**Kick-off: pod stocker and batch wafer loader for wet benches**

Our wet-bench customers run 300 mm wafers in lots of 25 and need a stocker at the front of the bench. It has to store closed pods, open them, and hand each whole lot to the bench upright, then take it back. We plan 24 a year.

**Fixed interfaces**
- Two load ports, 900 mm high and 505 mm apart (SEMI E15.1), served by overhead hoist and by hand.
- Pods to SEMI E57 and E62, 430 x 356 x 340 mm, up to 13 kg full.
- The bench's chuck takes the lot at 10 mm pitch, wafer centres 1500 mm above the floor. The bench brings its own clean, guarded enclosure over the transfer area.
- 208 V three-phase on a 16 A supply; dry air at 0.5 MPa.

**Targets**
- Store at least 14 pods, besides those on the ports or being opened.
- 100 pod moves and 400 wafers an hour.
- At most 3400 mm wide, 2500 deep and 4000 high, everything included; at most 2000 kg.
- ISO class 4 air in the store. No metal may touch a wafer.
- Safety distances at the ports to ISO 13855.
- A hand leaning with 80 N on the keyboard or on a closed port must do no harm.
- It must stay put when an earthquake pushes it sideways with 0.3 g.
- Routine service from the front, the right and above only.
- Build cost no more than $190,000.

**Who makes it**
We have our own machining, sheet-metal, welding and assembly shops. Regular suppliers do castings, forgings, mouldings, extrusions, printing, spinning, technical ceramics, grinding, gears, rubber, coating and cable sets. Drives, guides and controls are bought from catalogues.

---

**Where sixteen pods can stand**

The port pitch of 505 mm suits the store as well: a pod is 430 wide, so 75 mm remains between neighbours. Three columns and a control bay come to 2755 mm, or 3055 over the floor anchors. A fourth column would make 3560, past the 3400 allowed. So I go up. A row needs 340 for the pod, 25 to lift it off its pins and 6 for the shelf. At a pitch of 430 that leaves 59 mm for sensors and rails. The opener takes two cells of the middle column, so five rows give 13 places and six give 16. I need 14, so it is six. A seventh would reach 4022 mm.

The lowest row is at 640. The arm's motors hang 331 mm below the fork, so at its lowest (610) they are at 279, just above the crane's trolley at 203.

**Getting a pod round in the aisle**

One crane serves ports, shelves and opener. A telescopic fork that slides out to both sides would save the turning axis. But the three coupling pins leave a way in only from the side with two pins; from the other side the fork meets the single pin. So the fork always comes from the pod's door side, and the arm turns 180 degrees between ports and shelves.

Stored pods begin 252 mm from the turning axis. A pod centred on that axis sweeps sqrt(195² + 166²) = 256 mm and would hit them. I therefore draw the arm in so that the pod's centre stops 23 mm short of the axis. The door corners then sweep 242 mm, which clears by 10.

The arm has two links of 190 mm with belts of 2:1 and 1:2, so one motor moves the fork in a straight line. It reaches 515 mm to the ports. The fork is 10 mm 6061 plate. With 15 kg, my design load for a 13 kg pod, the neck sees 147 N x 162 mm over 80 x 10 mm, about 18 MPa.

Travel is 1030 mm on a ball screw. Lift is 2210 mm, and a screw twice as long may turn only a quarter as fast before it whirls, so the lift gets a toothed belt. Its 0.75 kW servo gives 2.39 N m x 20 x 0.9 / 35.7 mm = 1200 N at 560 mm/s. The mast, a 120 x 100 aluminium box nearly 3 m tall, stands on rails only 300 mm apart, so rollers guide its top too.

**Twenty-five wafers at once**

400 wafers an hour is one lot every 225 s, out and back. A single blade needs two strokes of 380 mm out and in at 300 mm/s (5 s) and two swings of 90 degrees at 60 degrees/s (3 s) for each wafer. That is 200 s a lot each way, 400 in all. So the hand has 25 blades.

At 10 mm pitch a wafer of 0.775 and a blade of 3.4 leave 5.8 mm to share above and below. Ground alumina suits such a thin blade: it is about five times as stiff as aluminium and is no metal. The hand swings on a strain wave gear. Its lost motion of 1 arcmin is 0.15 mm at 506 mm radius, while the blade's pocket gives the wafer 0.5 mm each side; 5 arcmin would use up more than that.

The hand could tilt the lot itself, but its blades would then stand between the wafers where the chuck wants to grip. Instead it lays them in a cradle with PEEK combs. The cradle tilts them upright, and a pusher lifts them from below with three grooved PEEK rods, leaving their upper halves free. Wafer centres can rise to 1524 mm.

**What the price leaves to servos**

Nine axes need positions in between or finely set ends: four on the crane, five for wafers. The other nine only go from end to end: two port shutters, and at the opener dock, pod turn, pod clamp, door pull, door lift and two keys. The cost aim puts those on air drives. At 0.5 MPa a 20 mm bore less its 8 mm rod pulls with 132 N, ample for a 15 kg pod on rails, which rolls at about 0.01 of its weight. Shutters and door lift have spring-applied brakes, because venting would let them fall.

**Making 24 a year**

No press tool or mould pays at this number. The frames are sawn box section, 50 x 50 and 50 x 30, mostly with 4 and 6 mm walls, welded as three units (cabinet, port, rear unit) and bolted together. Welding distorts, so the seats for the crane's bed, hand, cradle and pusher are milled afterwards, on tubes with 8 mm walls. Large sheets get 5.2 mm holes for M4.

Most of the skin is folded DC01, 1.5 mm, cut by laser or punched, and powder-coated. About 29 m² weighs 340 kg; at 3 mm it would add as much again and use up the whole mass reserve. The rear unit, beside bare wafers, is unpainted stainless steel. Shelves are 6 mm stainless plate, cut by laser with reamed pin holes: 15 kg at 142 mm from the rail gives 12 MPa over 280 mm. Most crane and opener pieces are milled or turned from 6061 and anodised.

Bought are servos, gearboxes, rails, screws, crossed roller bearings, belts, cylinders, energy chains, fans, U15 filters, screens, locks and safety switches.

**Order of assembly**

Weld and mill the frames, coat all but the rear one, then level the cabinet. Fit the travel bed and lower the crane, with mast and arm built up, in through the open roof; its lift motor and belt follow. Add shelves, opener, shutters and control gear, then panels, the roof with its filters and fans, and the port. The rear unit follows with the opener's door drive, and pusher, hand and cradle are built up on it. The control door comes last. Then teach positions, test interlocks and count particles.

**Against the brief**

The model that follows doesn't yet have two things called for below: the ejector with its hoses, and the grease lines to the pusher's slide, the hand's lifting slide and the opener's door drive. It needs both before release.

- Ports 900 high, 505 apart: met. Hoist: not shown; its free way down and its signals (SEMI E84) are to be worked out. Chuck at 1500: met, reach 1524.
- Storage: met, 16. Pods of 13 kg: to be tested. At full reach 15 kg loads the elbow's six M3 screws with 4 x 54 / (6 x 0.028) = 1.3 kN each, and the arm's own weight adds to that; their preload must be shown to exceed the sum.
- Pod moves: a far one adds up to about 20 s without ramps, against 36 s allowed; to be tested. 400 wafers an hour: to be tested.
- Size: met, 3055 x 2305 x 3592 mm over anchors, docking tabs and fan hoods.
- Mass: met on paper. My budget of 1500 kg doesn't hold: the pieces add up to about 1700, and that is the mass I state.
- Supply: not shown. 4 kW is 11 A at a power factor of 1 but over 16 A below 0.69, so the drives' own must be worked out. Air at 0.5 MPa: open until the door lift's load, friction and hose losses are set against its 245 N. Missed for vacuum: the covered slides of hand and pusher need 60 L/min drawn off, and the brief lists no vacuum line. An ejector on the air supply must make that vacuum and blow off outside the clean space. Its size, after the loss in hoses of 4 mm bore, the air it uses and the way out for its exhaust are to be worked out.
- ISO class 4: to be tested. No metal on wafers: met, alumina and PEEK only.
- ISO 13855: not yet certain for reaching through the beams; reaching over them is still to be worked out. With 60 ms to a standstill the rule asks for 120 mm. With the port's front 525 mm before the cabinet's frame, the fork would stay 137 behind the light beams, but the pod would come to 56. It lies loose and presses with no more than its weight, but that doesn't shorten the distance. So the whole front, with beams, fascia, deck and guards, stands at 595, and the pod stays 56 + 70 = 126 behind the beams. A pod of the full 356 mm is 4 deeper than the one I drew, and still keeps 122. Beams moved alone would let a hand in beneath them. The 60 ms must be measured, and above 61 the crane must brake faster or the front move out; reaching over the top beam needs a sum of its own, and the front's place must be checked against SEMI E15.1.
- 80 N: to be tested. At the ports a bar backs the shutters' free edges. At the keyboard tray the locking pin takes 80 x 271 / 72 = 300 N, which is little for 10 mm steel. It holds one arm only, so the tray's twist is to be tested.
- Earthquake: to be tested. 0.3 x 1.8 m shifts the weight's line by 0.54 m, inside half the 2.16 m between front and rear feet; six floor anchors take about 1 kN each. But the cabinet's own feet are only 850 mm apart, on the right 740, and I won't rest it on the M6 bolts to port and rear unit: the floor anchors hold the cabinet down alone. I count the whole machine and 20 full pods, 19 kN, as the cabinet's. The push then tips it back with 19 x 0.54 = 10.3 kN m. I reckon from the right rear foot, which stands 110 mm before the other two: the weight, which I take 240 mm before it, holds 4.6. The other 5.7 pull at anchors 552, 352 and 152 mm before it, most at the foremost pair: 5.7 x 0.552 / (2 x 0.45) = 3.5 kN each. That is little for the M12 bolts in the cabinet. The floor anchor sits 60 mm from the tip of a 160 mm foot and sees 3.5 x 160 / 60 = 9.3 kN; the foot's 10 mm plate bends with 3.5 kN x 100 mm over about 140 mm of width, 150 MPa, and its stainless steel yields at about 200. Whether the floor takes 9.3 kN at an anchor is for the customer to say. Port and rear unit have no anchors, so the M6 bolts must still be checked for keeping those two from sliding.
- Service: met for crane, controls and filters, with seven locked hatches on front and right, a control door, and filters that lift out upward. Missed for the pusher's slide, which lies 1.4 m in from the right-hand covers, farther than an arm reaches. A flexible grease line must follow its moving table and end in a nipple behind those covers, and greasing through it is to be tested. The hand's lifting slide and the opener's door drive lie 0.9 m in, also out of reach, and need such lines too.
- Cost: not costed; hours and prices must be summed against the $190,000 before release.

Other trade-offs: the turning pod's 10 mm depends on good teaching, and what mast sway and a 356 mm pod leave of it has yet to be reckoned, and a pod may turn only in line with a column, because one front post stands 240 mm from the path of the axis. Upright wafers can lean about half a degree on the pusher, because its grooves are 0.2 mm wider than they are. That is 2.6 mm at their top edge, and the bench's maker must say whether the chuck takes it. The cabinet frame isn't split in height, so it ships on its back, 3.4 by 2.8 m.

design.py (build123d, millimetres) builds the pieces and their assembly, and ends with product, the parts list, where each made piece names the folder of its shop programs. Its other words: bodies: what moves as one, the first standing still; joins: how the copies of a body hold; joints: a tree, each at 0 in the pose drawn; stops: copies that meet at the end of a range; couples: gears, screws, belts and cables; order: each copy with the way it comes from, and how far; show: about six seconds of the product at work; carries: the load of its use; yearly: how many are made in a year; spec: the ratings, loads, sizes and flows of such a product; drives: what moves each axis; tools: tool points with their payload; harnesses: wires and cables with their ends, holds and runs, cut to length. Part 1 of 10:

FILE: design.py
"""FOUP stocker with batch wafer handling: two load ports, a four-axis crane, 16 shelves, a pod opener and a 25-wafer transfer."""

import math
from collections import namedtuple
from itertools import combinations

from build123d import *


# ---- Cabinet: x = 0 on its right side, y = 0 on the front of its frame
WIDTH, DEPTH, HEIGHT = 2755, 900, 3445
BASE = 60  # underside of the frame
TUBE, SLIM, TUBE_R = 50, 30, 4  # box sections 50 x 50 and 50 x 30
WALL, HEAVY_WALL, BEARER_WALL = 4, 6, 8  # they are tapped M4 and M6; the crane's bearers and the spine rails are milled
SHEET, PLATE = 1.5, 2  # panels; guards, decks and roofs
PANEL_D, SEAM, LIP = 20, 4, 13  # a panel's depth, the gap between two, its return flange
ROOF = HEIGHT - PLATE
BAY_SEAM, MID_SEAM = -1880, -1277  # upright seams of the front
BAY_POST = -1890  # left face of the posts between control bay and stocker
TOP_SEAM, DOOR_TOP, UPPER_SEAM, PORT_SEAM, LOW_SEAM = 2820, 2385, 2183, 1583, 898  # level seams of the front
SIDE_SEAMS = (1304, 2080, TOP_SEAM)
OPENING_TOP = 1298

# ---- Pod: SEMI E57 kinematic coupling and E62 door; origin on the wafers' axis, y toward the door
COUPLING = [(-115, 80), (115, 80), (0, -120)]
INNER_COUPLING = [(0.8 * x, 0.8 * y) for x, y in COUPLING]
PIN_D, PIN_H, PIN_SHANK, GROOVE_APEX = 12, 13, 6, 14.5
POD_W, POD_H, POD_FACE, POD_BACK, POD_RIM_H, POD_KG = 390, 338, 166, 186, 324, 15
POD_DOOR_W, POD_DOOR_H, POD_DOOR_Z = 365, 307, 166.5
KEY_X, DOOR_PINS = 129, [(70, 271.5), (-70, 61.5)]
WAFER_D, WAFER_T, WAFERS, SLOT_PITCH, FIRST_WAFER = 300, 0.775, 25, 10, 44

# ---- Load port
PORT_W, PORT_FRONT, GUARD_TOP = 1295, -595, 1580  # the light beams stand 126 before a pod on its port
PORT_X, PORT_Y, PORT_Z, PORT_PITCH = -PORT_W / 2, -225, 900, 505  # SEMI E15.1
PORTS = (PORT_X - PORT_PITCH / 2, PORT_X + PORT_PITCH / 2)
BOX_LEFT, BOX_TOP = -1705, 902  # utility box

# ---- Storage
COLUMNS = (PORTS[0] - PORT_PITCH, *PORTS)
ROW_PITCH = 430
ROWS = [640 + ROW_PITCH * k for k in range(6)]
AISLE_Y, SHELF_Y, SHELF_T, PICK = 290, 708, 6, 25
OPENER_X, OPENER_Y, OPENER_Z = COLUMNS[1], DEPTH - POD_FACE, ROWS[1]

# ---- Rear unit
REAR_FRONT, REAR_DEPTH, REAR_BASE, REAR_TOP = DEPTH + SHEET, 715, 40, 993
REAR_BACK = REAR_FRONT + REAR_DEPTH
HAND_Y, HAND_REACH = 1240, 506  # the batch hand's axis, and the wafers' distance from it when out
CRADLE_X = OPENER_X - HAND_REACH
SPINE_Y, SPINE_Z = 1375, (400, 770, 918)  # rails that carry the wafer axes

# ---- Screws; those on the axes and the fans go in with thread locker
CAP, BUTTON, SUNK, HEX = "ISO4762", "ISO7380", "ISO10642", "ISO4017"
COARSE = {3: 0.5, 4: 0.7, 5: 0.8, 6: 1, 8: 1.25, 10: 1.5, 12: 1.75}
CLEARANCE = {3: 3.4, 4: 4.5, 5: 5.5, 6: 6.6, 8: 9, 10: 11, 12: 13.5}
CAP_HEAD = {3: 5.5, 4: 7, 5: 8.5, 6: 10, 8: 13, 10: 16}
CAP_KEY = {3: 2.5, 4: 3, 5: 4, 6: 5, 8: 6, 10: 8}
LOW_KEY = {3: 2, 4: 2.5, 5: 3, 6: 4, 8: 5}
FLATS = {5: 8, 6: 10, 8: 13, 12: 18}
SET_SCREW_L = 8
SKIN_HOLE = 5.2  # for M4 in large sheets, whose holes stray by 0.6 from those of a welded frame
COLLAR_H, SETTING = 1.5, 6  # a drawn collar's height; how far a piece can be shifted in its slots
PRESS, LIGHT_PRESS = 0.03, 0.02  # interference of made pins, and of bought pins and rings
PILOT, SLIP = 2, 0.02  # depth of the seats that locate rails, beds and bearings; play of a close fit

# ---- Cable ways
TIE_HOLE, TIE_SPAN, GROMMET_HOLE, GROMMET_BORE, GLAND_D, LEAD_HOLE = 5.5, 16, 48, 40, 20, 20
FITTING_L = 8
STUD_M, STUD_L, LUG_T = 5, 12, 0.8  # self-clinching earth studs, and the ring lugs under their nuts

# A set of like screws. seats: where the heads bear, z out of the work; grip: from there to the thread; sink: depth of the counterbore; hole: a wider clearance hole
Screws = namedtuple("Screws", "kind m length grip seats sink hole", defaults=(0, 0))

UP, DOWN, LEFT, RIGHT, FRONT, BACK = (0, 0, 1), (0, 0, -1), (-1, 0, 0), (1, 0, 0), (0, -1, 0), (0, 1, 0)
ACROSS = {UP: RIGHT, DOWN: RIGHT, FRONT: RIGHT, BACK: LEFT, RIGHT: BACK, LEFT: FRONT}
ABOVE, BELOW = (Align.CENTER, Align.CENTER, Align.MIN), (Align.CENTER, Align.CENTER, Align.MAX)
HERE, CUT = Location(), Mode.SUBTRACT


# ======== Patterns


def several(value):
    return value if isinstance(value, (list, tuple, range)) else [value]


def both(half, middle=0):
    return (middle - half, middle + half)


def spaced(count, pitch, middle=0):
    return [middle + pitch * (k - (count - 1) / 2) for k in range(count)]


def seat(x, y, z, out=UP, along=None):
    """A place on a face, its z pointing out of that face."""
    return Location(Plane((x, y, z), along or ACROSS[out], out))


def grid(xs, ys, zs, out=UP, along=None):
    return [seat(x, y, z, out, along) for x in several(xs) for y in several(ys) for z in several(zs)]


def spots(points, z=0, out=UP):
    return [seat(x, y, z, out) for x, y in points]


def ring(d, count, z, out=UP, start=0):
    turns = [math.radians(start + 360 * k / count) for k in range(count)]
    return [seat(d / 2 * math.cos(a), d / 2 * math.sin(a), z, out) for a in turns]


def spread(frames, places):
    return [frame * place for frame in several(frames) for place in several(places)]


def point(place):
    return [round(v, 4) for v in place.position]


def heading(place, way=UP):
    return [round(v, 6) for v in (place * Pos(*way)).position - place.position]


# ======== Features of the part that is being built


def block(xs, ys, zs, mode=Mode.ADD):
    with Locations((sum(xs) / 2, sum(ys) / 2, sum(zs) / 2)):
        Box(abs(xs[1] - xs[0]), abs(ys[1] - ys[0]), abs(zs[1] - zs[0]), mode=mode)


def boss(d, z0, z1, at=HERE, mode=Mode.ADD):
    with Locations(*spread(at, Pos(0, 0, z0))):
        Cylinder(d / 2, z1 - z0, align=ABOVE, mode=mode)


def bore(d, z0, z1, at=HERE):
    boss(d, z0, z1, at, CUT)


def pad(sketch, z0, z1, at=HERE, mode=Mode.ADD):
    """Extrudes a sketch from z0 to z1 of each place."""
    for place in several(at):
        extrude(place * Pos(0, 0, z0) * sketch, z1 - z0, dir=heading(place), mode=mode)


def pocket(sketch, z0, z1, at=HERE):
    pad(sketch, z0, z1, at, CUT)


def clear(screws, at=HERE):
    """Clearance holes for a set of screws, counterbored or countersunk as their heads need."""
    seats, d = spread(at, screws.seats), screws.hole or CLEARANCE[screws.m]
    bore(d, -screws.grip, 0, seats)
    if screws.sink:
        bore(CAP_HEAD[screws.m] + 1, 0, screws.sink, seats)
    if screws.kind == SUNK:
        with Locations(*seats):
            Cone(d / 2, 1.12 * screws.m, 1.12 * screws.m - d / 2, align=BELOW, mode=CUT)


def tap(screws, at=HERE, through=0):
    """Tapped holes for a set of screws: through so much metal, or blind, with the tap drill running on."""
    seats, pitch = spread(at, screws.seats), COARSE[screws.m]
    end = screws.grip + through if through else screws.length + 2 * pitch
    bore(screws.m, -end, -screws.grip, seats)
    if not through:
        bore(screws.m - pitch, -end - 3 * pitch, -end, seats)


def slotted(screws, angle, at=HERE):
    """Counterbored slots for a set of screws."""
    for d, zs in ((CLEARANCE[screws.m], (-screws.grip, 0)), (CAP_HEAD[screws.m] + 1, (0, screws.sink))):
        with BuildSketch() as slot:
            SlotCenterToCenter(SETTING, d, rotation=angle)
        pocket(slot.sketch, *zs, spread(at, screws.seats))


def collar(places, m=4, t=SHEET):
    """Drawn and tapped collars in sheet that lies under the places."""
    boss(m + t, -t - COLLAR_H, -t, places)
    bore(m, -t - COLLAR_H, 0, places)


def tap_collars(screws, at=HERE):
    collar(spread(spread(at, screws.seats), Pos(0, 0, -screws.grip)), screws.m, PLATE)


def tie_holes(places, thick):
    """Pairs of holes for cable ties; a place's x is the way that the cables run."""
    bore(TIE_HOLE, -thick, 0, spread(places, grid(0, both(TIE_SPAN / 2), 0)))


def push_in_fittings(places, d=11, passage=4):
    """Hose fittings whose mouths lie at the places."""
    boss(d, -FITTING_L - 2, 0, places)
    bore(passage, -2 * FITTING_L, 0, places)


def keyway(d, key):
    """The corners of a DIN 6885 keyway toward +y."""
    return mirrored([(key / 2, 0, 0.2), (key / 2, d / 2 + 0.46 * key, 0.2)])


def keyed_bore(d, key, z0, z1, at=HERE):
    bore(d, z0, z1, at)
    pocket(outline(keyway(d, key)), z0, z1, at)


def set_screw_at(shaft, z):
    """The top of an M4 set screw whose tip bears on a shaft."""
    return seat(-shaft / 2 - SET_SCREW_L, 0, z, LEFT)


def tap_set_screw(place):
    bore(4, -SET_SCREW_L - 1, 4, place)
    bore(CLEARANCE[4], 4, 30, place)


def turned(profile, mode=Mode.ADD):
    """Revolves an outline of (r, z) or (r, z, corner radius) about z."""
    revolve(Plane.XZ * outline(profile), Axis.Z, mode=mode)


def fold_x(path, t, xs):
    """Bent sheet whose section, a path of (y, z), runs along x."""
    extrude(Plane.YZ.offset(xs[0]) * bent(path, t), xs[1] - xs[0], dir=RIGHT)


def fold_y(path, t, ys):
    """Bent sheet whose section, a path of (x, z), runs along y."""
    extrude(Plane.XZ.offset(-ys[0]) * bent(path, t), ys[1] - ys[0], dir=BACK)


# ======== Sketches


def outline(corners):
    """A polygon of (x, y) or (x, y, corner radius)."""
    if sum(a[0] * b[1] - b[0] * a[1] for a, b in zip(corners, [*corners[1:], corners[0]])) < 0:
        corners = corners[::-1]
    with BuildSketch() as shape:
        Polygon(*[corner[:2] for corner in corners], align=None)
        for x, y, radius in (corner for corner in corners if corner[2:] and corner[2]):
            fillet(shape.vertices().sort_by_distance((x, y, 0))[0], radius)
    return shape.sketch


def mirrored(half):
    """The corners of an outline that is symmetric about y, from those on its right."""
    return [*half, *[(-x, *rest) for x, *rest in half[::-1] if x]]


def oblong(xs, ys, radius=0):
    with BuildSketch() as shape:
        with Locations((sum(xs) / 2, sum(ys) / 2)):
            Rectangle(xs[1] - xs[0], ys[1] - ys[0])
        if radius:
            fillet(shape.vertices(), radius)
    return shape.sketch


def hexagon(flats):
    with BuildSketch() as shape:
        RegularPolygon(flats / 2, 6, major_radius=False)
    return shape.sketch


def lozenge(r0, r1, length):
    """Two circles, at the origin and at x = length, and their common tangents."""
    s = (r0 - r1) / length
    c = math.sqrt(1 - s * s)
    with BuildSketch() as shape:
        with BuildLine():
            root = ThreePointArc((r0 * s, r0 * c), (-r0, 0), (r0 * s, -r0 * c))
            tip = ThreePointArc((length + r1 * s, -r1 * c), (length + r1, 0), (length + r1 * s, r1 * c))
            Line(root @ 1, tip @ 0)
            Line(tip @ 1, root @ 0)
        make_face()
    return shape.sketch


def bent(path, t):
    """The section of sheet that lies on the left of a path. Bends have an inside radius of t, or a corner's third number."""
    points = [Vector(*corner[:2]) for corner in path]
    ways = [(b - a).normalized() for a, b in zip(points, points[1:])]
    near, far = [], []
    for corner, p, before, after in zip(path, points, [ways[0], *ways], [*ways, ways[-1]]):
        q = p + Vector(UP).cross(before + after) * (t / (1 + before.dot(after)))
        turn, r = before.cross(after).Z, corner[2] if corner[2:] else t
        radii = (0, 0) if abs(turn) < 1e-6 else (r + t, r) if turn > 0 else (r, r + t)
        near.append((p.X, p.Y, radii[0]))
        far.append((q.X, q.Y, radii[1]))
    return outline(near + far[::-1])


def perforated(xs, ys, slot, pitch, margin, blank=()):
    """A sheet with a field of slots that keeps off the margin and off the blank areas (xs, ys)."""
    columns, rows = (spaced(int((b - a - 2 * margin - s) // p) + 1, p, (a + b) / 2) for (a, b), s, p in zip((xs, ys), slot, pitch))
    free = [(x, y) for x in columns for y in rows if not any(u[0] - slot[0] < x < u[1] + slot[0] and v[0] - slot[1] < y < v[1] + slot[1] for u, v in blank)]
    return Face(oblong(xs, ys).wire(), [Pos(x, y) * Wire.make_rect(*slot) for x, y in free])


# ======== Standard parts


def make_screw(kind, m, length):
    with BuildPart() as screw:
        tip = [(m / 2, 0.12 * m - length), (0.38 * m, -length), (0, -length)]
        if kind == CAP:
            r = CAP_HEAD[m] / 2
            turned([(0, m), (0.9 * r, m), (r, 0.9 * m), (r, 0), (m / 2, 0), *tip])
            pocket(hexagon(CAP_KEY[m]), 0.45 * m, m)
        elif kind == BUTTON:
            turned([(0, 0.55 * m), (0.4 * m, 0.55 * m), (0.86 * m, 0.22 * m), (0.95 * m, 0.08 * m), (0.95 * m, 0), (m / 2, 0), *tip])
            pocket(hexagon(LOW_KEY[m]), 0.2 * m, m)
        elif kind == SUNK:
            turned([(0, 0), (1.12 * m, 0), (m / 2, -0.62 * m), *tip])
            pocket(hexagon(LOW_KEY[m]), -0.44 * m, 0)
        else:
            turned([(0, 0), (m / 2, 0), *tip])
            pad(hexagon(FLATS[m]), 0, 0.625 * m)
    return screw.part


def make_set_screw():
    with BuildPart() as screw:
        turned([(0, 0), (2, 0), (2, 0.75 - SET_SCREW_L), (1.25, -SET_SCREW_L), (0, -SET_SCREW_L)])
        pocket(hexagon(2), -2.5, 0)
    return screw.part


def make_nut(d, flats, height):
    with BuildPart() as nut:
        pad(hexagon(flats), 0, height)
        bore(d, 0, height)
    return nut.part


def make_earth_stud():
    with BuildPart() as stud:
        boss(STUD_M, 0, STUD_L)
        chamfer(stud.edges().sort_by(Axis.Z)[-1], 0.6)
    return stud.part


def make_flange_nut():
    """DIN 6923"""
    with BuildPart() as nut:
        turned([(0, 0), (5.9, 0), (5.9, 1), (3.9, 1.9), (0, 1.9)])
        pad(hexagon(FLATS[STUD_M]), 0, 5)
        bore(STUD_M, 0, 5)
    return nut.part


def spacer_bar(span, width, height, m):
    """A flat bar along y, which two screws pass through."""
    with BuildPart() as bar:
        block(both(width / 2), both((span + width) / 2), (0, height))
        bore(CLEARANCE[m], 0, height, grid(0, both(span / 2), 0))
    return bar.part


def make_sleeve(d, hole, length):
    with BuildPart() as sleeve:
        boss(d, 0, length)
        bore(hole, 0, length)
    return sleeve.part


# ======== Drive units at their catalogue sizes

Servo = namedtuple("Servo", "name square bolts m spigot flange shaft shaft_l key length grams")
SERVO_400 = Servo("AC servo motor 60 flange, 0.4 kW, 3000 rpm", 60, 70, 5, 50, 7.5, 14, 30, 5, 100, (1131, 169))
SERVO_400_BRAKE = SERVO_400._replace(name=SERVO_400.name + ", brake", length=136, grams=(1357, 203))
SERVO_200 = SERVO_400._replace(name="short AC servo motor 60 flange, 0.2 kW, 3000 rpm", length=70, grams=(700, 110))
SERVO_750_BRAKE = Servo("AC servo motor 80 flange, 0.75 kW, 3000 rpm, brake", 80, 90, 6, 70, 8, 19, 35, 6, 150, (2506, 374))
Gearbox = namedtuple("Gearbox", "name square bolts m spigot spigot_h flange shaft shaft_l key length servo grams")
GEARBOX_60 = Gearbox("planetary gearbox 60, ratio 20, 55 N m", 60, 70, 5, 50, 7, 6, 16, 37, 5, 98, SERVO_400, (1380, 110, 92))
ANGLE_GEARBOX = GEARBOX_60._replace(name="right-angle planetary gearbox 60, ratio 20, 40 N m", servo=SERVO_400_BRAKE, grams=(1580, 230, 92))
ANGLE_DEPTH = 115  # from its flange to the motor's axis
ANGLE_INPUT = seat(ANGLE_GEARBOX.square / 2, 0, -ANGLE_DEPTH, RIGHT, UP)
GEARBOX_90 = Gearbox("planetary gearbox 90, ratio 20, 130 N m", 90, 100, 6, 80, 10, 8, 22, 48, 6, 127, SERVO_750_BRAKE, (3608, 290, 230))
STRAIN_WAVE = GEARBOX_60._replace(name="strain wave gearbox size 17, ratio 100, no backlash, lost motion 1 arcmin, 24 N m", square=72, bolts=82, grams=(1450, 110, 92))
GEAR_RATIO, WAVE_RATIO = 20, 100
Rail = namedtuple("Rail", "size w h waist pitch m sink top gap block_w block_l steel_l bx by deep grams_mm grams")
RAIL_20 = Rail(20, 20, 17.5, 14.6, 60, 5, 8.5, 30, 4.6, 44, 78, 50.5, 36, 32, 6, 2.21, 300)
RAIL_30 = Rail(30, 28, 26, 20, 80, 8, 12, 45, 6, 60, 98, 70, 40, 40, 10, 4.47, 880)
FLOOR_RAIL = RAIL_30._replace(pitch=2 * RAIL_30.pitch)  # drilled to order: the crane's weight presses it into its rebate
BallScrew = namedtuple("BallScrew", "d lead nut_d nut_l flange flats holes journal journal_l end end_l tail tail_l axis foot_w foot_l foot_h ears px pz grams")
SCREW_20 = BallScrew(20, 20, 39, 47, 62, 46, (21.65, 12.5), 15, 40, 12, 20, 15, 13, 28, 70, 27, 48, 38, 54, 15, (382, 508, 55, 350, 17))
Crossed = namedtuple("Crossed", "bore od width split count inner outer m sink grams")
CROSSED_20 = Crossed(20, 70, 12, 41.5, 6, 28, 57, 3, 3.3, (205, 85))
CROSSED_35 = Crossed(35, 95, 15, 66, 8, 45, 83, 4, 4.4, (371, 249))
CROSSED_80 = Crossed(80, 165, 22, 123, 10, 97, 148, 5, 5.4, (1500, 1100))
Belt = namedtuple("Belt", "pitch land back")  # HTD: the land lies inside the pitch line, the back outside
HTD_5, HTD_8 = Belt(5, 0.57, 1.17), Belt(8, 0.69, 1.91)
BUFFER_D, BUFFER_H, BUFFER_M, BUFFER_STUD = 30, 30, 8, 20
RAIL_RUNOUT = 24  # rail that is left before a carriage when its buffer is first touched
ROLLER_D, ROLLER_Z, ROLLER_H, ROLLER_CORE, ROLLER_THROW = 28, (3.5, 21.5), 22, 17, 2.5  # a roller is set by turning its eccentric round the screw
ROLLER_PRELOAD = 0.04
ROLLER_SCREW = Screws(CAP, 5, 25, 16, grid(ROLLER_THROW, 0, 16), ROLLER_H - 16)
RODLESS_W, RODLESS_H, RODLESS_CAP, SLIDER_L, SLIDER_HOLES = 44, 46, 20, 100, both(35)
Rodless = namedtuple("Rodless", "bore stroke slider moment")  # a spring brakes the slider whenever both ports are vented; moment: N m that its guide bears
ALONG_X = seat(0, 0, 0, RIGHT)  # lays a unit's z along x


def square_flange(unit, z0, z1, at=HERE):
    """The square body of a motor or gearbox, its corners cut off."""
    a, b = unit.square / 2, 0.41 * unit.square
    pad(outline(mirrored([(b, -a), (a, -b), (a, b), (b, a)])), z0, z1, at)


def flange_screws(unit, length):
    return Screws(CAP, unit.m, length, unit.flange, ring(unit.bolts, 4, -unit.flange, DOWN, 45))


def servo_sockets(servo):
    """Power and encoder."""
    return grid(0, servo.square / 2 + 9, (max(-0.55 * servo.length, 45 - servo.length), 20 - servo.length), BACK)


def make_servo(servo):
    with BuildPart() as case:
        square_flange(servo, -servo.length, 0)
        boss(servo.spigot - 0.04, 0, 3)
        bore(2.2 * servo.m, -servo.length, -servo.flange, ring(servo.bolts, 4, 0, UP, 45))
        clear(flange_screws(servo, 0))
        pad(oblong(both(10), both(10)), -9, 0, servo_sockets(servo))
        bore(servo.shaft + 0.2, -0.8 * servo.length, 3)
    return case.part


def make_servo_shaft(servo):
    with BuildPart() as shaft:
        boss(servo.shaft, -0.75 * servo.length, servo.shaft_l)
        block(both(servo.key / 2), (0, servo.shaft / 2 + 0.4 * servo.key), (9, servo.shaft_l - 3))
    return shaft.part


def gearbox_ends(box, inlet):
    """The output flange, and the adapter on which the motor comes bolted."""
    servo = box.servo
    square_flange(box, -box.flange, 0)
    boss(box.bolts - 2.4 * box.m, -box.length, 0)
    square_flange(box, -box.length, 14 - box.length, inlet)
    boss(box.spigot - 0.04, 0, box.spigot_h)
    clear(flange_screws(box, 0))
    bolts = spread(inlet, ring(servo.bolts, 4, -box.length - servo.flange, DOWN, 45))
    boss(servo.m, -servo.flange, 0, bolts)
    boss(CAP_HEAD[servo.m], 0, servo.m, bolts)
    bore(servo.spigot, -box.length, 5 - box.length, inlet)
    bore(servo.shaft + 12.2, -box.length, 42 - box.length, inlet)


def make_gearbox(box):
    with BuildPart() as case:
        gearbox_ends(box, HERE)
        bore(box.shaft + 0.2, -box.length, box.spigot_h)
    return case.part


def make_gear_motor(box):
    """Gear and motor come as one unit."""
    with BuildPart() as case:
        add(make_gearbox(box))
        with Locations((0, 0, -box.length)):
            add(make_servo(box.servo))
    return case.part


def make_angle_gearbox(box):
    with BuildPart() as case:
        block(both(box.square / 2), both(box.square / 2), both(box.square / 2, -ANGLE_DEPTH))
        boss(box.spigot, -box.length, -box.square, ANGLE_INPUT)
        gearbox_ends(box, ANGLE_INPUT)
        bore(box.shaft + 0.2, -ANGLE_DEPTH - 10, box.spigot_h)
        bore(box.shaft - 3.8, -box.length, -box.square / 2, ANGLE_INPUT)
    return case.part


def make_gearbox_output(box, inside=30):
    with BuildPart() as shaft:
        boss(box.shaft, -inside, box.shaft_l)
        block(both(box.key / 2), (0, box.shaft / 2 + 0.4 * box.key), (box.spigot_h + 5, box.shaft_l - 3))
    return shaft.part


def make_gear_rotor(box):
    with BuildPart() as rotor:
        boss(box.servo.shaft, -box.length - 0.75 * box.servo.length, 8 - box.length)
        boss(box.servo.shaft + 12, 8 - box.length, 41 - box.length)
        boss(box.shaft - 4, 41 - box.length, -30.5)  # sun shaft
    return rotor.part


def rail_section(rail, play):
    w, n, h = rail.w / 2 + play, rail.waist / 2 + play, rail.h
    return outline(mirrored([(w, 0), (w, 0.45 * h + play), (n, 0.58 * h + play), (n, 0.68 * h - play), (w, 0.8 * h - play), (w, h + play)]))


def rail_screws(rail, length, screw_l):
    return Screws(CAP, rail.m, screw_l, rail.h - rail.sink, grid(spaced(int((length - 2 * rail.size) // rail.pitch) + 1, rail.pitch), 0, rail.h - rail.sink), rail.sink)


def carriage_holes(rail, z):
    return grid(both(rail.bx / 2), both(rail.by / 2), z)


def make_rail(rail, length):
    with BuildPart() as bar:
        pad(rail_section(rail, 0), -length / 2, length / 2, ALONG_X)
        clear(rail_screws(rail, length, 0))
    return bar.part


def make_carriage(rail):
    with BuildPart() as carriage:
        block(both(rail.steel_l / 2), both(rail.block_w / 2), (rail.gap, rail.top))
        block(both(rail.block_l / 2), both(rail.block_w / 2 - 1), (rail.gap, rail.top - 1.5))  # end caps with wipers
        pocket(rail_section(rail, 0.05), -rail.block_l / 2, rail.block_l / 2, ALONG_X)
        bore(rail.m, -rail.deep, 0, carriage_holes(rail, rail.top))
    return carriage.part


def make_buffer():
    with BuildPart() as buffer:
        boss(BUFFER_D, 0, BUFFER_H)
        boss(BUFFER_M, -BUFFER_STUD, 0)
    return buffer.part


def roller_race(r):
    mid = sum(ROLLER_Z) / 2
    return [(r, mid - 1.5), (r + 1.5, mid), (r, mid + 1.5)]


def make_roller_eccentric():
    r = ROLLER_CORE / 2
    with BuildPart() as core:
        turned([(0, 0), (r, 0), *roller_race(r), (r, ROLLER_H), (0, ROLLER_H)])
        clear(ROLLER_SCREW)
        bore(2.5, -5, 0, Pos(3 - r, 0, ROLLER_H))  # for a pin spanner
    return core.part


def make_roller():
    r, (low, high) = ROLLER_CORE / 2 + 0.04, ROLLER_Z
    with BuildPart() as roller:
        turned([(ROLLER_D / 2, low), (r, low), *roller_race(r), (r, high), (ROLLER_D / 2, high)])
    return roller.part


def make_ball_screw(screw, thread):
    with BuildPart() as spindle:
        boss(screw.d, 0, thread)
        boss(screw.journal, -screw.journal_l, 0)
        boss(screw.end, -screw.journal_l - screw.end_l, 0)
        boss(screw.tail, thread, thread + screw.tail_l)
    return spindle.part


def nut_screws(screw):
    return Screws(CAP, 5, 20, 10, grid(both(screw.holes[0]), both(screw.holes[1]), -10, DOWN))


def make_ball_nut(screw):
    with BuildPart() as nut:
        boss(screw.flange, -10, 0)
        block(both(screw.flange), both(screw.flats / 2), (-10, 0), Mode.INTERSECT)
        boss(screw.nut_d - 0.04, 0, screw.nut_l - 10)
        bore(screw.d + 0.1, -10, screw.nut_l)
        clear(nut_screws(screw))
    return nut.part


def support_screws(screw, zs):
    """Screws of a BK or BF support, in the ball screw's coordinates: its foot looks to -y."""
    return Screws(CAP, 6, 45, 30, grid(both(screw.px / 2), 30 - screw.axis, zs, BACK), screw.foot_h - 30)


def fixed_screws(screw):
    return support_screws(screw, both(screw.pz / 2, -2 - screw.foot_l / 2))


def support_section(screw):
    ears, top = screw.ears - screw.axis, screw.foot_h - screw.axis
    return outline(mirrored([(screw.foot_w / 2, -screw.axis), (screw.foot_w / 2, ears), (screw.px / 2 - 6, ears), (screw.px / 2 - 6, top)]))


def make_fixed_support(screw):
    with BuildPart() as housing:
        pad(support_section(screw), -2 - screw.foot_l, -2)
        bore(screw.journal + 8.1, -40, 0)
        clear(fixed_screws(screw))
    return housing.part


def make_fixed_bearing(screw):
    """Inner rings of the angular contact pair, with collar and lock nut."""
    with BuildPart() as rings:
        boss(screw.journal + 8, 1 - screw.journal_l, 0)
        boss(screw.journal + 12, -1.95, 0)
        boss(screw.journal + 12, 1 - screw.journal_l, -2.05 - screw.foot_l)
        bore(screw.journal, -screw.journal_l, 0)
    return rings.part


def make_free_support(screw):
    with BuildPart() as housing:
        pad(support_section(screw), -5, 15)
        bore(screw.tail + 8.1, -5, 15)
        clear(support_screws(screw, 5))
    return housing.part


def make_free_bearing(screw):
    return make_sleeve(screw.tail + 8, screw.tail, 9)


def clamp_screws(*zs):
    return Screws(CAP, 4, 12, 4.5, grid(12, 4, zs, BACK), 15)


def clamping_hub(z):
    block((0, 20), both(0.5), both(7, z), CUT)
    clear(clamp_screws(z))
    tap(clamp_screws(z), through=20)


MOTOR_HUB, SCREW_HUB = 21, 51


def make_coupling(screw):
    """Bellows coupling, in the motor's coordinates."""
    with BuildPart() as coupling:
        boss(40, 14, 28)
        boss(30, 28, 44)
        boss(37, -1, 1, grid(0, 0, spaced(4, 3.6, 36)))
        boss(40, 44, 58)
        keyed_bore(SERVO_400.shaft, SERVO_400.key, 14, 31)
        bore(screw.end, 31, 58)
        bore(26, 28.5, 43.5)
        clamping_hub(MOTOR_HUB)
        clamping_hub(SCREW_HUB)
    return coupling.part


def outer_screws(bearing, length, spacer=0):
    return Screws(CAP, bearing.m, length, bearing.width - bearing.sink + spacer, ring(bearing.outer, bearing.count, bearing.width - bearing.sink, UP, 180 / bearing.count), bearing.sink)


def make_outer_ring(bearing):
    r, mid = bearing.split / 2 + 0.04, bearing.width / 2
    with BuildPart() as race:
        turned([(r, 0), (bearing.od / 2, 0), (bearing.od / 2, bearing.width), (r, bearing.width), (r, mid + 2), (r + 2, mid), (r, mid - 2)])
        clear(outer_screws(bearing, 0))
    return race.part


def make_inner_ring(bearing):
    r, mid = bearing.split / 2, bearing.width / 2
    with BuildPart() as race:
        turned([(r, 0), (bearing.bore / 2, 0), (bearing.bore / 2, bearing.width), (r, bearing.width), (r, mid + 2), (r + 2, mid), (r, mid - 2)])
        bore(bearing.m, 0, bearing.width, ring(bearing.inner, bearing.count, 0))
    return race.part


def pitch_radius(belt, teeth):
    return belt.pitch * teeth / math.tau


def tooth_gap(belt, teeth):
    """An HTD pulley's outside radius, how far the centre of a gap's round floor lies under it, and that floor's radius."""
    return pitch_radius(belt, teeth) - belt.land, 0.11 * belt.pitch, 0.33 * belt.pitch


def toothed(belt, teeth):
    radius, sunk, r = tooth_gap(belt, teeth)
    with BuildSketch() as wheel:
        Circle(radius)
        with PolarLocations(radius, teeth):
            SlotCenterToCenter(2 * sunk, 2 * r, mode=CUT)
    return wheel.sketch


def rims(zs):
    return [seat(0, 0, z, out) for z, out in zip(zs, (DOWN, UP))]


def wrapped(wheels):
    """What a taut band encloses, anticlockwise round wheels (centre, radius). A wheel of negative radius presses on its back."""
    spans = []
    for (a, r), (b, s) in zip(wheels, [*wheels[1:], wheels[0]]):
        out = (b - a).normalized().rotate(Axis.Z, -math.degrees(math.acos((r - s) / (b - a).length)))
        spans.append((a + out * r, b + out * s))
    with BuildSketch() as shape:
        with BuildLine():
            for (start, stop), (onto, _) in zip(spans, [*spans[1:], spans[0]]):
                Line(start, stop)
                TangentArc(stop, onto, tangent=stop - start)
        make_face()
    return shape.sketch


def make_belt(belt, teeth, centres, width, *rollers):
    """A belt round two pulleys and under its tension roller, drawn without teeth"""
    with BuildPart() as loop:
        for offset, mode in ((belt.back, Mode.ADD), (-belt.land, CUT)):
            wheels = [(Vector(x, 0), pitch_radius(belt, n) + offset) for x, n in zip((0, centres), teeth)]
            wheels += [(Vector(point(roller)[:2]), offset - belt.back - ROLLER_D / 2) for roller in rollers]
            pad(wrapped(wheels), 0, width, mode=mode)
    return loop.part


def rodless_screws(unit):
    return Screws(CAP, 6, 45, 38, grid(both((unit.stroke + unit.slider + RODLESS_CAP) / 2), 0, 38), RODLESS_H - 38)


def rodless_ports(unit, way):
    """Either cap takes both hoses (M5) and the lead of the two end switches; the other comes plugged."""
    return [seat(way[0] * ((unit.stroke + unit.slider) / 2 + RODLESS_CAP), y, z, way) for y, z in ((-12, 15), (12, 15), (0, 28))]


def make_rodless_cylinder(unit):
    half = (unit.stroke + unit.slider) / 2
    with BuildPart() as barrel:
        block(both(half + RODLESS_CAP), both(RODLESS_W / 2), (0, RODLESS_H - 2))
        block(both(half), both(RODLESS_W / 2), (30, RODLESS_H), CUT)
        bore(unit.bore, -half, half, Pos(0, 0, 15) * ALONG_X)
        block(both(half), both(3), (15, 30), CUT)  # slit under the sealing band
        clear(rodless_screws(unit))
        bore(5, -4, 0, rodless_ports(unit, LEFT)[:2] + rodless_ports(unit, RIGHT)[:2])
    return barrel.part


def make_rodless_slider(unit):
    """The origin lies between its two holes; a longer slider runs on toward -x."""
    middle = (SLIDER_L - unit.slider) / 2
    with BuildPart() as slider:
        block(both(unit.slider / 2, middle), both(RODLESS_W / 2), (30.05, RODLESS_H))
        block(both(30, middle), both(2.95), (15, 31))
        boss(unit.bore - 0.1, *both(unit.slider / 2 - 5, middle), Pos(0, 0, 15) * ALONG_X)
        bore(6, -12, 0, grid(SLIDER_HOLES, 0, RODLESS_H))
    return slider.part


# ======== Ball screw slide
# A slide's x runs along its screw from the fixed bearing; z = 0 is the top of its bed.
# start: the table's middle at one end of the stroke; span: between the carriages of one rail; under: the table's underside
Slide = namedtuple("Slide", "place rail screw servo gauge span start stroke drawn thread width thick under table")
NUT_SEAT, MOTOR_PLATE_T = -15, 12  # the nut's flange from the table's middle


def spindle_at(slide):
    return Pos(0, 0, slide.screw.axis) * ALONG_X


def bed_start(slide):
    return -slide.screw.journal_l - 48


def motor_at(slide):
    return Pos(bed_start(slide) - MOTOR_PLATE_T, 0, 0) * spindle_at(slide)


def table_at(slide):
    return slide.place * Pos(slide.drawn, 0, 0)


def nut_at(slide):
    return Pos(NUT_SEAT, 0, 0) * spindle_at(slide)


def tail_at(slide):
    return Pos(slide.thread, 0, 0) * spindle_at(slide)


def rail_length(slide):
    return slide.stroke + slide.span + slide.rail.block_l + 2 * RAIL_RUNOUT


def rails_at(slide):
    return grid(slide.start + slide.stroke / 2, both(slide.gauge / 2), -PILOT)


def carriages_at(slide):
    return grid(both(slide.span / 2) if slide.span else 0, both(slide.gauge / 2), -PILOT)


def slide_rail_screws(slide):
    return rail_screws(slide.rail, rail_length(slide), slide.rail.size)


def carriage_screws(slide):
    length, z = 5 * math.ceil((slide.under - slide.rail.top + slide.rail.deep + 4) / 5), slide.rail.top - slide.rail.deep + 1
    return Screws(CAP, slide.rail.m, length, z + length - slide.rail.top, carriage_holes(slide.rail, z + length), slide.table)


def nut_block_screws(slide):
    return Screws(CAP, 5, 16, 6, grid(12, both(slide.screw.nut_d / 2 + 5.5), slide.under + 6), slide.table)


def motor_plate_screws(slide):
    return Screws(CAP, 6, 30, MOTOR_PLATE_T, grid(bed_start(slide) - MOTOR_PLATE_T, both(42), -slide.thick / 2, LEFT))


def bed(slide, end):
    """A slide's bed with the holes for all that it carries."""
    pad(oblong((bed_start(slide), end), both(slide.width / 2), 5), -slide.thick, 0)
    for side in (-1, 1):  # each rail is pushed against the shoulder of its rebate
        block((bed_start(slide), end), (side * (slide.gauge - slide.rail.w) / 2, side * slide.width / 2), (-PILOT, 0), CUT)
    tap(slide_rail_screws(slide), rails_at(slide), slide.thick - PILOT)
    tap(fixed_screws(slide.screw), spindle_at(slide), slide.thick)
    tap(support_screws(slide.screw, 5), tail_at(slide), slide.thick)
    tap(motor_plate_screws(slide))


def table_width(slide):
    return slide.gauge + slide.rail.block_w + 4


def table(slide, length):
    pad(oblong(both(length / 2), both(table_width(slide) / 2), 5), slide.under, slide.under + slide.table)
    pad(oblong(both((slide.span + slide.rail.steel_l) // 2), both(slide.rail.block_w / 2), 3), slide.rail.top - PILOT, slide.under, grid(0, both(slide.gauge / 2), 0))
    clear(carriage_screws(slide), carriages_at(slide))
    clear(nut_block_screws(slide))


def nut_block(slide):
    with BuildPart() as housing:
        block((NUT_SEAT, NUT_SEAT + 40), both(slide.screw.flange / 2 + 2), (3, slide.under))
        bore(slide.screw.nut_d, 0, 40, nut_at(slide))
        tap(nut_screws(slide.screw), nut_at(slide))
        tap(nut_block_screws(slide))
    return housing.part


def motor_plate(slide):
    with BuildPart() as plate:
        pad(oblong(both(52), (-slide.screw.axis - slide.thick, 33), 4), 0, MOTOR_PLATE_T)
        bore(slide.servo.spigot, 0, 4)
        bore(44, 0, MOTOR_PLATE_T)
        tap(flange_screws(slide.servo, 16), through=MOTOR_PLATE_T)
        clear(motor_plate_screws(slide), motor_at(slide).inverse())
    return plate.part


SERVO_SCREWS, GEARBOX_SCREWS, WAVE_SCREWS = (flange_screws(unit, 16) for unit in (SERVO_400, GEARBOX_60, STRAIN_WAVE))

# ======== Ball screw actuators of size 86: x runs from the motor's end of the U rail, z = 0 is its foot
Actuator = namedtuple("Actuator", "place servo stroke drawn")
ACTUATOR_W, ACTUATOR_FOOT, ACTUATOR_AXIS, ACTUATOR_NECK, ACTUATOR_TAIL, ACTUATOR_LEAD = 86, 112, 32, 87, 13, 10
TABLE_L, TABLE_W, TABLE_TOP = 110, 60, 46
ACTUATOR_MOTOR = seat(-ACTUATOR_NECK, 0, ACTUATOR_AXIS, RIGHT)
TABLE_SCREWS = Screws(CAP, 6, 20, 11, grid(both(23), both(23), TABLE_TOP + 11), 35)
# The clean-room type: side covers and a top cover overlap round the table's wings, and air is drawn in through the gap
SIDE_COVER_Z, COVER_SLIT, TOP_COVER_Z, WING_TOP = (41, 42.5), 24, (47, 48), 51
WING_SCREWS = Screws(CAP, 6, 20, 13, grid(both(23), both(37), WING_TOP + 13), 35)
SUCTION_PORT = Pos(-14, 20, ACTUATOR_AXIS + 31 + FITTING_L)


def actuator_screws(actuator):
    length = actuator.stroke + TABLE_L
    return Screws(CAP, 6, 20, 8, grid(spaced(2 + length // 400, min(220, length - 40), length / 2), both(49.5), 8))


def make_actuator(stroke):
    length = stroke + TABLE_L
    with BuildPart() as body:
        block((0, length), both(ACTUATOR_FOOT / 2), (0, 8))
        block((0, length), both(ACTUATOR_W / 2), (0, 35))
        block((0, length), both(TABLE_W / 2 + 0.05), (10, 35), CUT)
        bore(6.1, 0, length, grid(0, both(TABLE_W / 2), 24, RIGHT))  # raceways
        block((length, length + ACTUATOR_TAIL), both(ACTUATOR_W / 2), (0, TABLE_TOP - 2))
        block((-ACTUATOR_NECK, 0), both(31), (0, ACTUATOR_AXIS + 31))
        block((12 - ACTUATOR_NECK, -28), both(22), (8, 2 * ACTUATOR_AXIS), CUT)  # the coupling is reached from above
        bore(SERVO_400.spigot, 0, 12, ACTUATOR_MOTOR)
        bore(10.1, 0, ACTUATOR_NECK + length + 10, ACTUATOR_MOTOR)
        tap(SERVO_SCREWS, ACTUATOR_MOTOR, 11)
        clear(actuator_screws(Actuator(HERE, SERVO_400, stroke, 0)))
    return body.part


def make_actuator_spindle(stroke):
    with BuildPart() as spindle:
        boss(34, 14, 58)  # coupling
        boss(10, 58, ACTUATOR_NECK + stroke + TABLE_L + 9)
        boss(15, ACTUATOR_NECK + 0.05, ACTUATOR_NECK + stroke + TABLE_L - 0.05)
        keyed_bore(SERVO_400.shaft, SERVO_400.key, 14, 31)
        bore(20, 28, 31)
        clamping_hub(MOTOR_HUB)
    return spindle.part


def make_covered_actuator(stroke):
    length = stroke + TABLE_L
    with BuildPart() as body:
        add(make_actuator(stroke))
        block((0, length), both(ACTUATOR_W / 2), (35, SIDE_COVER_Z[1]))
        block((0, length), both(ACTUATOR_W / 2 - SHEET), (35, SIDE_COVER_Z[0]), CUT)
        block((0, length), both(COVER_SLIT / 2), SIDE_COVER_Z, CUT)
        block((0, length), both(TABLE_W / 2), TOP_COVER_Z)
        block((length, length + ACTUATOR_TAIL), both(ACTUATOR_W / 2), (SIDE_COVER_Z[1], TOP_COVER_Z[1]))
        push_in_fittings(SUCTION_PORT, 13, 6)
        bore(6, -48, 0, SUCTION_PORT)
        bore(5, 0, 15, SUCTION_PORT * seat(0, 0, -44, RIGHT))
    return body.part


def table_nut(top):
    """The block that runs in the U rail."""
    block(both(TABLE_L / 2), both(TABLE_W / 2), (12, top))
    boss(6, -40, 40, grid(0, both(TABLE_W / 2), 24, RIGHT))
    bore(15.1, -TABLE_L, TABLE_L, seat(0, 0, ACTUATOR_AXIS, RIGHT))


def make_actuator_table():
    with BuildPart() as slider:
        block(both(40.5), both(TABLE_W / 2), (12, TABLE_TOP))
        table_nut(TABLE_TOP - 3)
        tap(TABLE_SCREWS, through=11)
    return slider.part


def make_winged_table():
    under = SIDE_COVER_Z[1] + 0.5
    with BuildPart() as slider:
        block(both(40.5), both(COVER_SLIT / 2 - 1), (12, under))
        block(both(40.5), both(ACTUATOR_W / 2), (under, WING_TOP))
        block(both(40.5), both(TABLE_W / 2 + 1), (TOP_COVER_Z[0] - 0.5, WING_TOP), CUT)
        table_nut(SIDE_COVER_Z[0] - 0.5)
        tap(WING_SCREWS, through=WING_TOP - under)
    return slider.part


# ======== Energy chains: the fixed end lies on z = 0, both runs go toward +x
Chain = namedtuple("Chain", "high wide link_h link_w radius pitch links grams")  # links: of the fixed and the moving run, as drawn
CHAIN_END = 40
CHAIN_SCREWS = Screws(SUNK, 5, 16, 0, grid(-CHAIN_END / 2, both(11), 0))


def chain_screws(chain, sheet=0):
    wall = (chain.link_h - chain.high) / 2
    return CHAIN_SCREWS._replace(grip=wall + sheet, seats=spread(CHAIN_SCREWS.seats, Pos(0, 0, wall)))


def moving_end(chain):
    """The face of the carrier."""
    return seat(chain.pitch * (chain.links[0] - chain.links[1]), 0, 2 * chain.radius + chain.link_h + 1, DOWN)


def make_chain(chain):
    runs, middle = [chain.pitch * count for count in chain.links], chain.link_h / 2 + chain.radius
    bend, count = seat(runs[0], 0, middle, FRONT), int(math.pi * chain.radius / chain.pitch)
    links = [Pos(-chain.pitch * (k + 0.5), side * chain.radius) for side, number in zip((-1, 1), chain.links) for k in range(number)]
    links += [Rot(0, 0, -180 * (k + 0.5) / count) * Pos(0, chain.radius) for k in range(count)]

    def band(high):
        with BuildSketch() as shape:
            Circle(chain.radius + high / 2)
            Circle(chain.radius - high / 2, mode=CUT)
            split(bisect_by=Plane.YZ)
            for side, run in zip((-1, 1), runs):
                with Locations((0, side * chain.radius)):
                    Rectangle(run + CHAIN_END, high, align=(Align.MAX, Align.CENTER))
        return shape.sketch

    with BuildPart() as loop:
        pad(band(chain.link_h), *both(chain.link_w / 2), bend)
        pocket(band(chain.high), *both(chain.wide / 2), bend)
        pocket(oblong(both(chain.pitch / 4), both(chain.link_h)), *both(chain.wide / 2), spread(bend, links))  # between the cross bars
        for x, z in ((0, chain.link_h), (runs[0] - runs[1], 2 * chain.radius)):
            block((x - CHAIN_END, x), both(chain.wide / 2), both(chain.link_h / 2, z), CUT)
        clear(chain_screws(chain))
    return loop.part


# ======== Crane
OVERRUN = 10  # travel beyond the outer columns
CRANE_X, FORK_Z = COLUMNS[1], ROWS[2] + PICK
FORK_LOW, FORK_HIGH = ROWS[0] - PICK - 5, ROWS[-1] + PICK + 5
MAST_OFFSET, TROLLEY_OFFSET = 300, 230  # from the turning axis to the mast's face and the trolley's middle

# ---- Travel
TRAVEL_X = COLUMNS[-1] + OVERRUN - TROLLEY_OFFSET + 110
TRAVEL = Slide(seat(TRAVEL_X, AISLE_Y, BASE + TUBE - PILOT + 20, UP, LEFT), FLOOR_RAIL, SCREW_20, SERVO_400, gauge=300, span=240, start=110, stroke=2 * (PORT_PITCH + OVERRUN),
               drawn=TRAVEL_X - CRANE_X + TROLLEY_OFFSET, thread=1200, width=360, thick=20, under=55, table=20)
BED_BEARERS = (-30, 620, 1260)
TRAVEL_BED_SCREWS = Screws(CAP, 6, 20, 13, grid(BED_BEARERS, both(115), -7), 7)
STOP_BAR, STOP_Y, STOP_Z = 30, 205, TRAVEL.under + TRAVEL.table / 2  # an ear of the trolley meets the buffers
TRAVEL_STOPS = [seat(x + way[0] * STOP_BAR / 2, STOP_Y, STOP_Z, way) for x, way in zip(BED_BEARERS[::2], (RIGHT, LEFT))]

# ---- Mast: origin under the middle of its face
MAST = Pos(CRANE_X - MAST_OFFSET, AISLE_Y, TRAVEL.place.position.Z + TRAVEL.under + TRAVEL.table)
MAST_W, MAST_D, MAST_WALL, MAST_TOP, FOOT_T, CAP_T = 120, 100, 10, 2980, 15, 12
FOOT_SCREWS = Screws(CAP, 10, 30, FOOT_T, grid((-90, 25), both(90), FOOT_T))
CAP_SCREWS = Screws(CAP, 5, 16, 6, grid((-88, -42), both((MAST_W - MAST_WALL) / 2), MAST_TOP + 6), 6)
MAST_ROLLERS = [seat(-65, y, MAST_TOP + CAP_T, UP, way) for y, way in zip(both((SLIM + ROLLER_D) / 2 - ROLLER_PRELOAD), (LEFT, RIGHT))]
GUIDE_Z = MAST.position.Z + MAST_TOP + CAP_T + 5  # underside of the beam that the rollers run on

# ---- Arm: origin on the turret's top, reaching toward +y
LINK, FORK_L, FOLDED = 190, 190, -26  # FOLDED: the upper arm's angle from x when drawn in
UPPER_Z, UPPER_H, UPPER_FLOOR, UPPER_LID = 2, 40, 8, 5
FORE_Z, FORE_H, FORE_FLOOR, FORE_LID = 49, 32, 6, 3
SHOULDER_R, ELBOW_R, LINK_WALL, LID_LAP = 56, 42, 6, 1
FORK_T, FORK_TOP, DECK_TOP, DECK_T = 10, 96, -22, 15
DECK_UNDER = DECK_TOP - DECK_T
TURN_TEETH, UPPER_TEETH, FORE_TEETH, TURN_CENTRES = (90, 24), (60, 30), (20, 40), 161.5
UPPER_WEB, FORE_WEB, PULLEY_FLANGE = 16, 9.5, 1.5  # the links' floors between the bearings; the flanges that keep the belts from sinking
TURN_BELT = seat(0, 0, 0, UP, LEFT)
TURN_ROLLER, UPPER_ROLLER, FORE_ROLLER = Pos(105, 36.2, DECK_TOP), Pos(115, 23.8, UPPER_WEB), Pos(95, 20.7, FORE_WEB)  # they tighten belts of 630, 615 and 535
TURRET_RIM, TURN_TEETH_Z, ELBOW_FLANGE = DECK_TOP + 3, (19.5, 35.5), 10
LINK_PULLEY_W, RIM_T, TURN_SPIGOT, LIFT_SPIGOT = 13, 2, 30, 60  # rims are pressed onto the spigots
TURRET = Pos(CRANE_X, AISLE_Y, FORK_Z - FORK_TOP)
UPPER_ARM = TURRET * Pos(0, 0, UPPER_Z) * Rot(0, 0, FOLDED)
LINK_END = Pos(LINK, 0, 0)
FOREARM = UPPER_ARM * Pos(LINK, 0, FORE_Z - UPPER_Z) * Rot(0, 0, 180 - 2 * FOLDED)
WRIST = FOREARM * LINK_END * Rot(0, 0, FOLDED)
FORK = WRIST * Pos(0, -FORK_L, FORK_TOP - FORE_Z)
TURN_BEARING, SHOULDER_BEARING, LINK_BEARING = seat(0, 0, DECK_UNDER, DOWN), Pos(0, 0, UPPER_FLOOR), Pos(0, 0, FORE_FLOOR)
TURN_DRIVE, REACH_DRIVE = Pos(-TURN_CENTRES, 0, DECK_UNDER), Pos(0, 0, -18)
SEAT_SENSOR = Pos(-128, -50, DECK_UNDER)  # it gauges the base of the carried pod, which lies high if it rides on a pin
SUN_Z = UPPER_Z + UPPER_FLOOR + CROSSED_35.width
SUN_TEETH_Z, WRIST_TEETH_Z = ((z + 1 + PULLEY_FLANGE, z + LINK_PULLEY_W) for z in (0, FORE_FLOOR + CROSSED_20.width))
ELBOW_TEETH_Z, ELBOW_FLANGE_D = (-ELBOW_FLANGE - LINK_PULLEY_W, -ELBOW_FLANGE), 64  # a new belt passes between the flange and the link's wall
POST_SHOULDER, POST_SPIGOT = FORE_Z - UPPER_Z + FORE_FLOOR, 12
POST_SPIGOT_Z = (POST_SHOULDER + CROSSED_20.width, POST_SHOULDER + CROSSED_20.width + LINK_PULLEY_W)
ROLLERS = [*spread(MAST, MAST_ROLLERS), TURRET * TURN_BELT * TURN_ROLLER, UPPER_ARM * UPPER_ROLLER, FOREARM * FORE_ROLLER]
TURN_OUTER_SCREWS, SHOULDER_OUTER_SCREWS = outer_screws(CROSSED_80, 30), outer_screws(CROSSED_35, 18)
ELBOW_OUTER_SCREWS, WRIST_OUTER_SCREWS = outer_screws(CROSSED_20, 20, FORE_FLOOR), outer_screws(CROSSED_20, 14)
TURRET_SCREWS = Screws(CAP, 5, 50, 31, ring(CROSSED_80.inner, CROSSED_80.count, -6), 6)
SHOULDER_INNER_SCREWS = Screws(CAP, 4, 20, 14, ring(CROSSED_35.inner, CROSSED_35.count, -4, DOWN), 14)
SUN_SCREWS = Screws(CAP, 4, 18, 10, ring(CROSSED_35.inner, 4, 10), 4)
HUB_SCREWS = Screws(SUNK, 5, 16, UPPER_LID, ring(20, 4, UPPER_H + UPPER_LID))

UPPER_LID_SCREWS = Screws(SUNK, 3, 12, UPPER_LID, spots([(-37.5, -37.5), (-37.5, 37.5), (20, -51.7), (20, 51.7), (80, -47.2), (80, 47.2)], UPPER_H + UPPER_LID))
POST_SCREWS = Screws(CAP, 3, 55, 49.5, ring(CROSSED_20.inner, CROSSED_20.count, 3.5, DOWN), 3.5)
WRIST_INNER_SCREWS = Screws(CAP, 3, 20, 12, ring(CROSSED_20.inner, CROSSED_20.count, 30), 7)
FORE_LID_SCREWS = Screws(SUNK, 3, 12, FORE_LID, grid((25, LINK - 25), both(ELBOW_R - LINK_WALL / 2), FORE_H + FORE_LID))
FORK_SCREWS = Screws(CAP, 5, 16, FORK_T - 5.5, [Rot(0, 0, a) * Pos(22, 0, FORK_TOP - FORE_Z - 5.5) for a in spaced(4, 90)], 5.5)
FORK_SPIGOT = 16  # the fork is squared by turning it on this spigot, in its slots

# ---- Lift: the saddle's origin lies on the mast's face, between its two carriages
LIFT_TEETH, LIFT_BELT_W, LIFT_BELT_X, LIFT_BELT_Y, LIFT_RAIL_Y, LIFT_SPAN = 28, 30, 14, 30, -22, 200
DRUM_X, DRUM_Z, IDLER_Z, DRUM_W = LIFT_BELT_X - pitch_radius(HTD_8, LIFT_TEETH), 80, 2900, 38
SADDLE_T, SADDLE_H, SADDLE_DROP = 15, 300, 57  # its middle lies so far under the turret's top
SADDLE_FRONT = RAIL_30.top + SADDLE_T
SADDLE = TURRET * Pos(-MAST_OFFSET, 0, -SADDLE_DROP)
ON_TURRET = TURRET.inverse() * SADDLE
LIFT_RAIL_L = FORK_HIGH - FORK_LOW + LIFT_SPAN + RAIL_30.block_l + 2 * RAIL_RUNOUT
LIFT_RAIL = seat(0, LIFT_RAIL_Y, (FORK_LOW + FORK_HIGH) / 2 - FORK_TOP - SADDLE_DROP - MAST.position.Z, RIGHT, UP)
LIFT_RAIL_SCREWS = rail_screws(RAIL_30, LIFT_RAIL_L, 25)
RAIL_RIB_Y, RAIL_RIB_H = both(4, LIFT_RAIL_Y - RAIL_30.w / 2 - 4), 3  # the rail's datum; it is milled with the rail's seat once the mast is welded
LIFT_STOP_X = RAIL_30.top + SADDLE_T / 2  # the saddle's edges meet the buffers
LIFT_STOPS = [seat(LIFT_STOP_X, LIFT_RAIL_Y, z, way) for z, way in zip(both((FORK_HIGH - FORK_LOW + SADDLE_H) / 2 + BUFFER_H, LIFT_RAIL.position.Z), (UP, DOWN))]
LIFT_CARRIAGES = [seat(0, LIFT_RAIL_Y, z, RIGHT, UP) for z in both(LIFT_SPAN / 2)]
SADDLE_SCREWS = Screws(CAP, 8, 16, 7, spread(LIFT_CARRIAGES, carriage_holes(RAIL_30, RAIL_30.top + 7)), 8)
LIFT_DRIVE = seat(DRUM_X, MAST_W / 2 + 10, DRUM_Z, FRONT)
DRUM, IDLER = (seat(DRUM_X, LIFT_BELT_Y, z, FRONT) for z in (DRUM_Z, IDLER_Z))
BELT_WINDOW, BELT_WINDOWS = mirrored([(21.5, -50, 5), (21.5, 50, 5)]), grid(-MAST_WALL, MAST_W / 2 - MAST_WALL - 21.5, (DRUM_Z, IDLER_Z), RIGHT)
AXLE_D, AXLE_COLLAR, AXLE_L = 20, 25, MAST_W + 44  # the idler's bearings 6004 slip onto its axle, between a collar and a sleeve
AXLE_SHOULDER, AXLE_SLEEVE_L = -LIFT_BELT_Y - DRUM_W / 2, MAST_W / 2 - MAST_WALL + LIFT_BELT_Y - DRUM_W / 2 - 0.2
AXLE_SLOT_SHAPES = [mirrored([(d / 2 + 0.05, z, d / 2) for z in both(d / 2 + 8)]) for d in (AXLE_D, AXLE_COLLAR)]
AXLE_SLOTS = [seat(DRUM_X, y, IDLER_Z, out) for y, out in zip(both(MAST_W / 2 - MAST_WALL), (FRONT, BACK))]
IDLER_BEARINGS = grid(0, 0, (-DRUM_W / 2, DRUM_W / 2 - 12))
LIFT_PLATE_SCREWS = Screws(CAP, 8, 25, 10, [seat(x, MAST_W / 2 + 10, z, BACK) for x, z in ((-78, 50), (-78, 110), (-78, 170), (-25, 170))])
LIFT_GEARBOX_SCREWS = flange_screws(GEARBOX_90, 16)
JACK_SCREWS = Screws(CAP, 8, 100, MAST_TOP + CAP_T - IDLER_Z - 10, grid(DRUM_X, both(MAST_W / 2 + 10), MAST_TOP + CAP_T))
CLAMP_FACE, CLAMP_Y, CLAMP_Z = LIFT_BELT_X - HTD_8.land, both(27, LIFT_BELT_Y), both(49)
BELT_SCREWS = Screws(CAP, 5, 50, SADDLE_FRONT - 5 - CLAMP_FACE, grid(SADDLE_FRONT - 5, both(20, LIFT_BELT_Y), both(41), RIGHT), 5)
RIB_Y = both(68)
DECK_SCREWS = Screws(CAP, 6, 20, 8, grid(SADDLE_FRONT - 8, (-68, -22, 22, 68), SADDLE_DROP + DECK_TOP - DECK_T / 2, LEFT), 7)
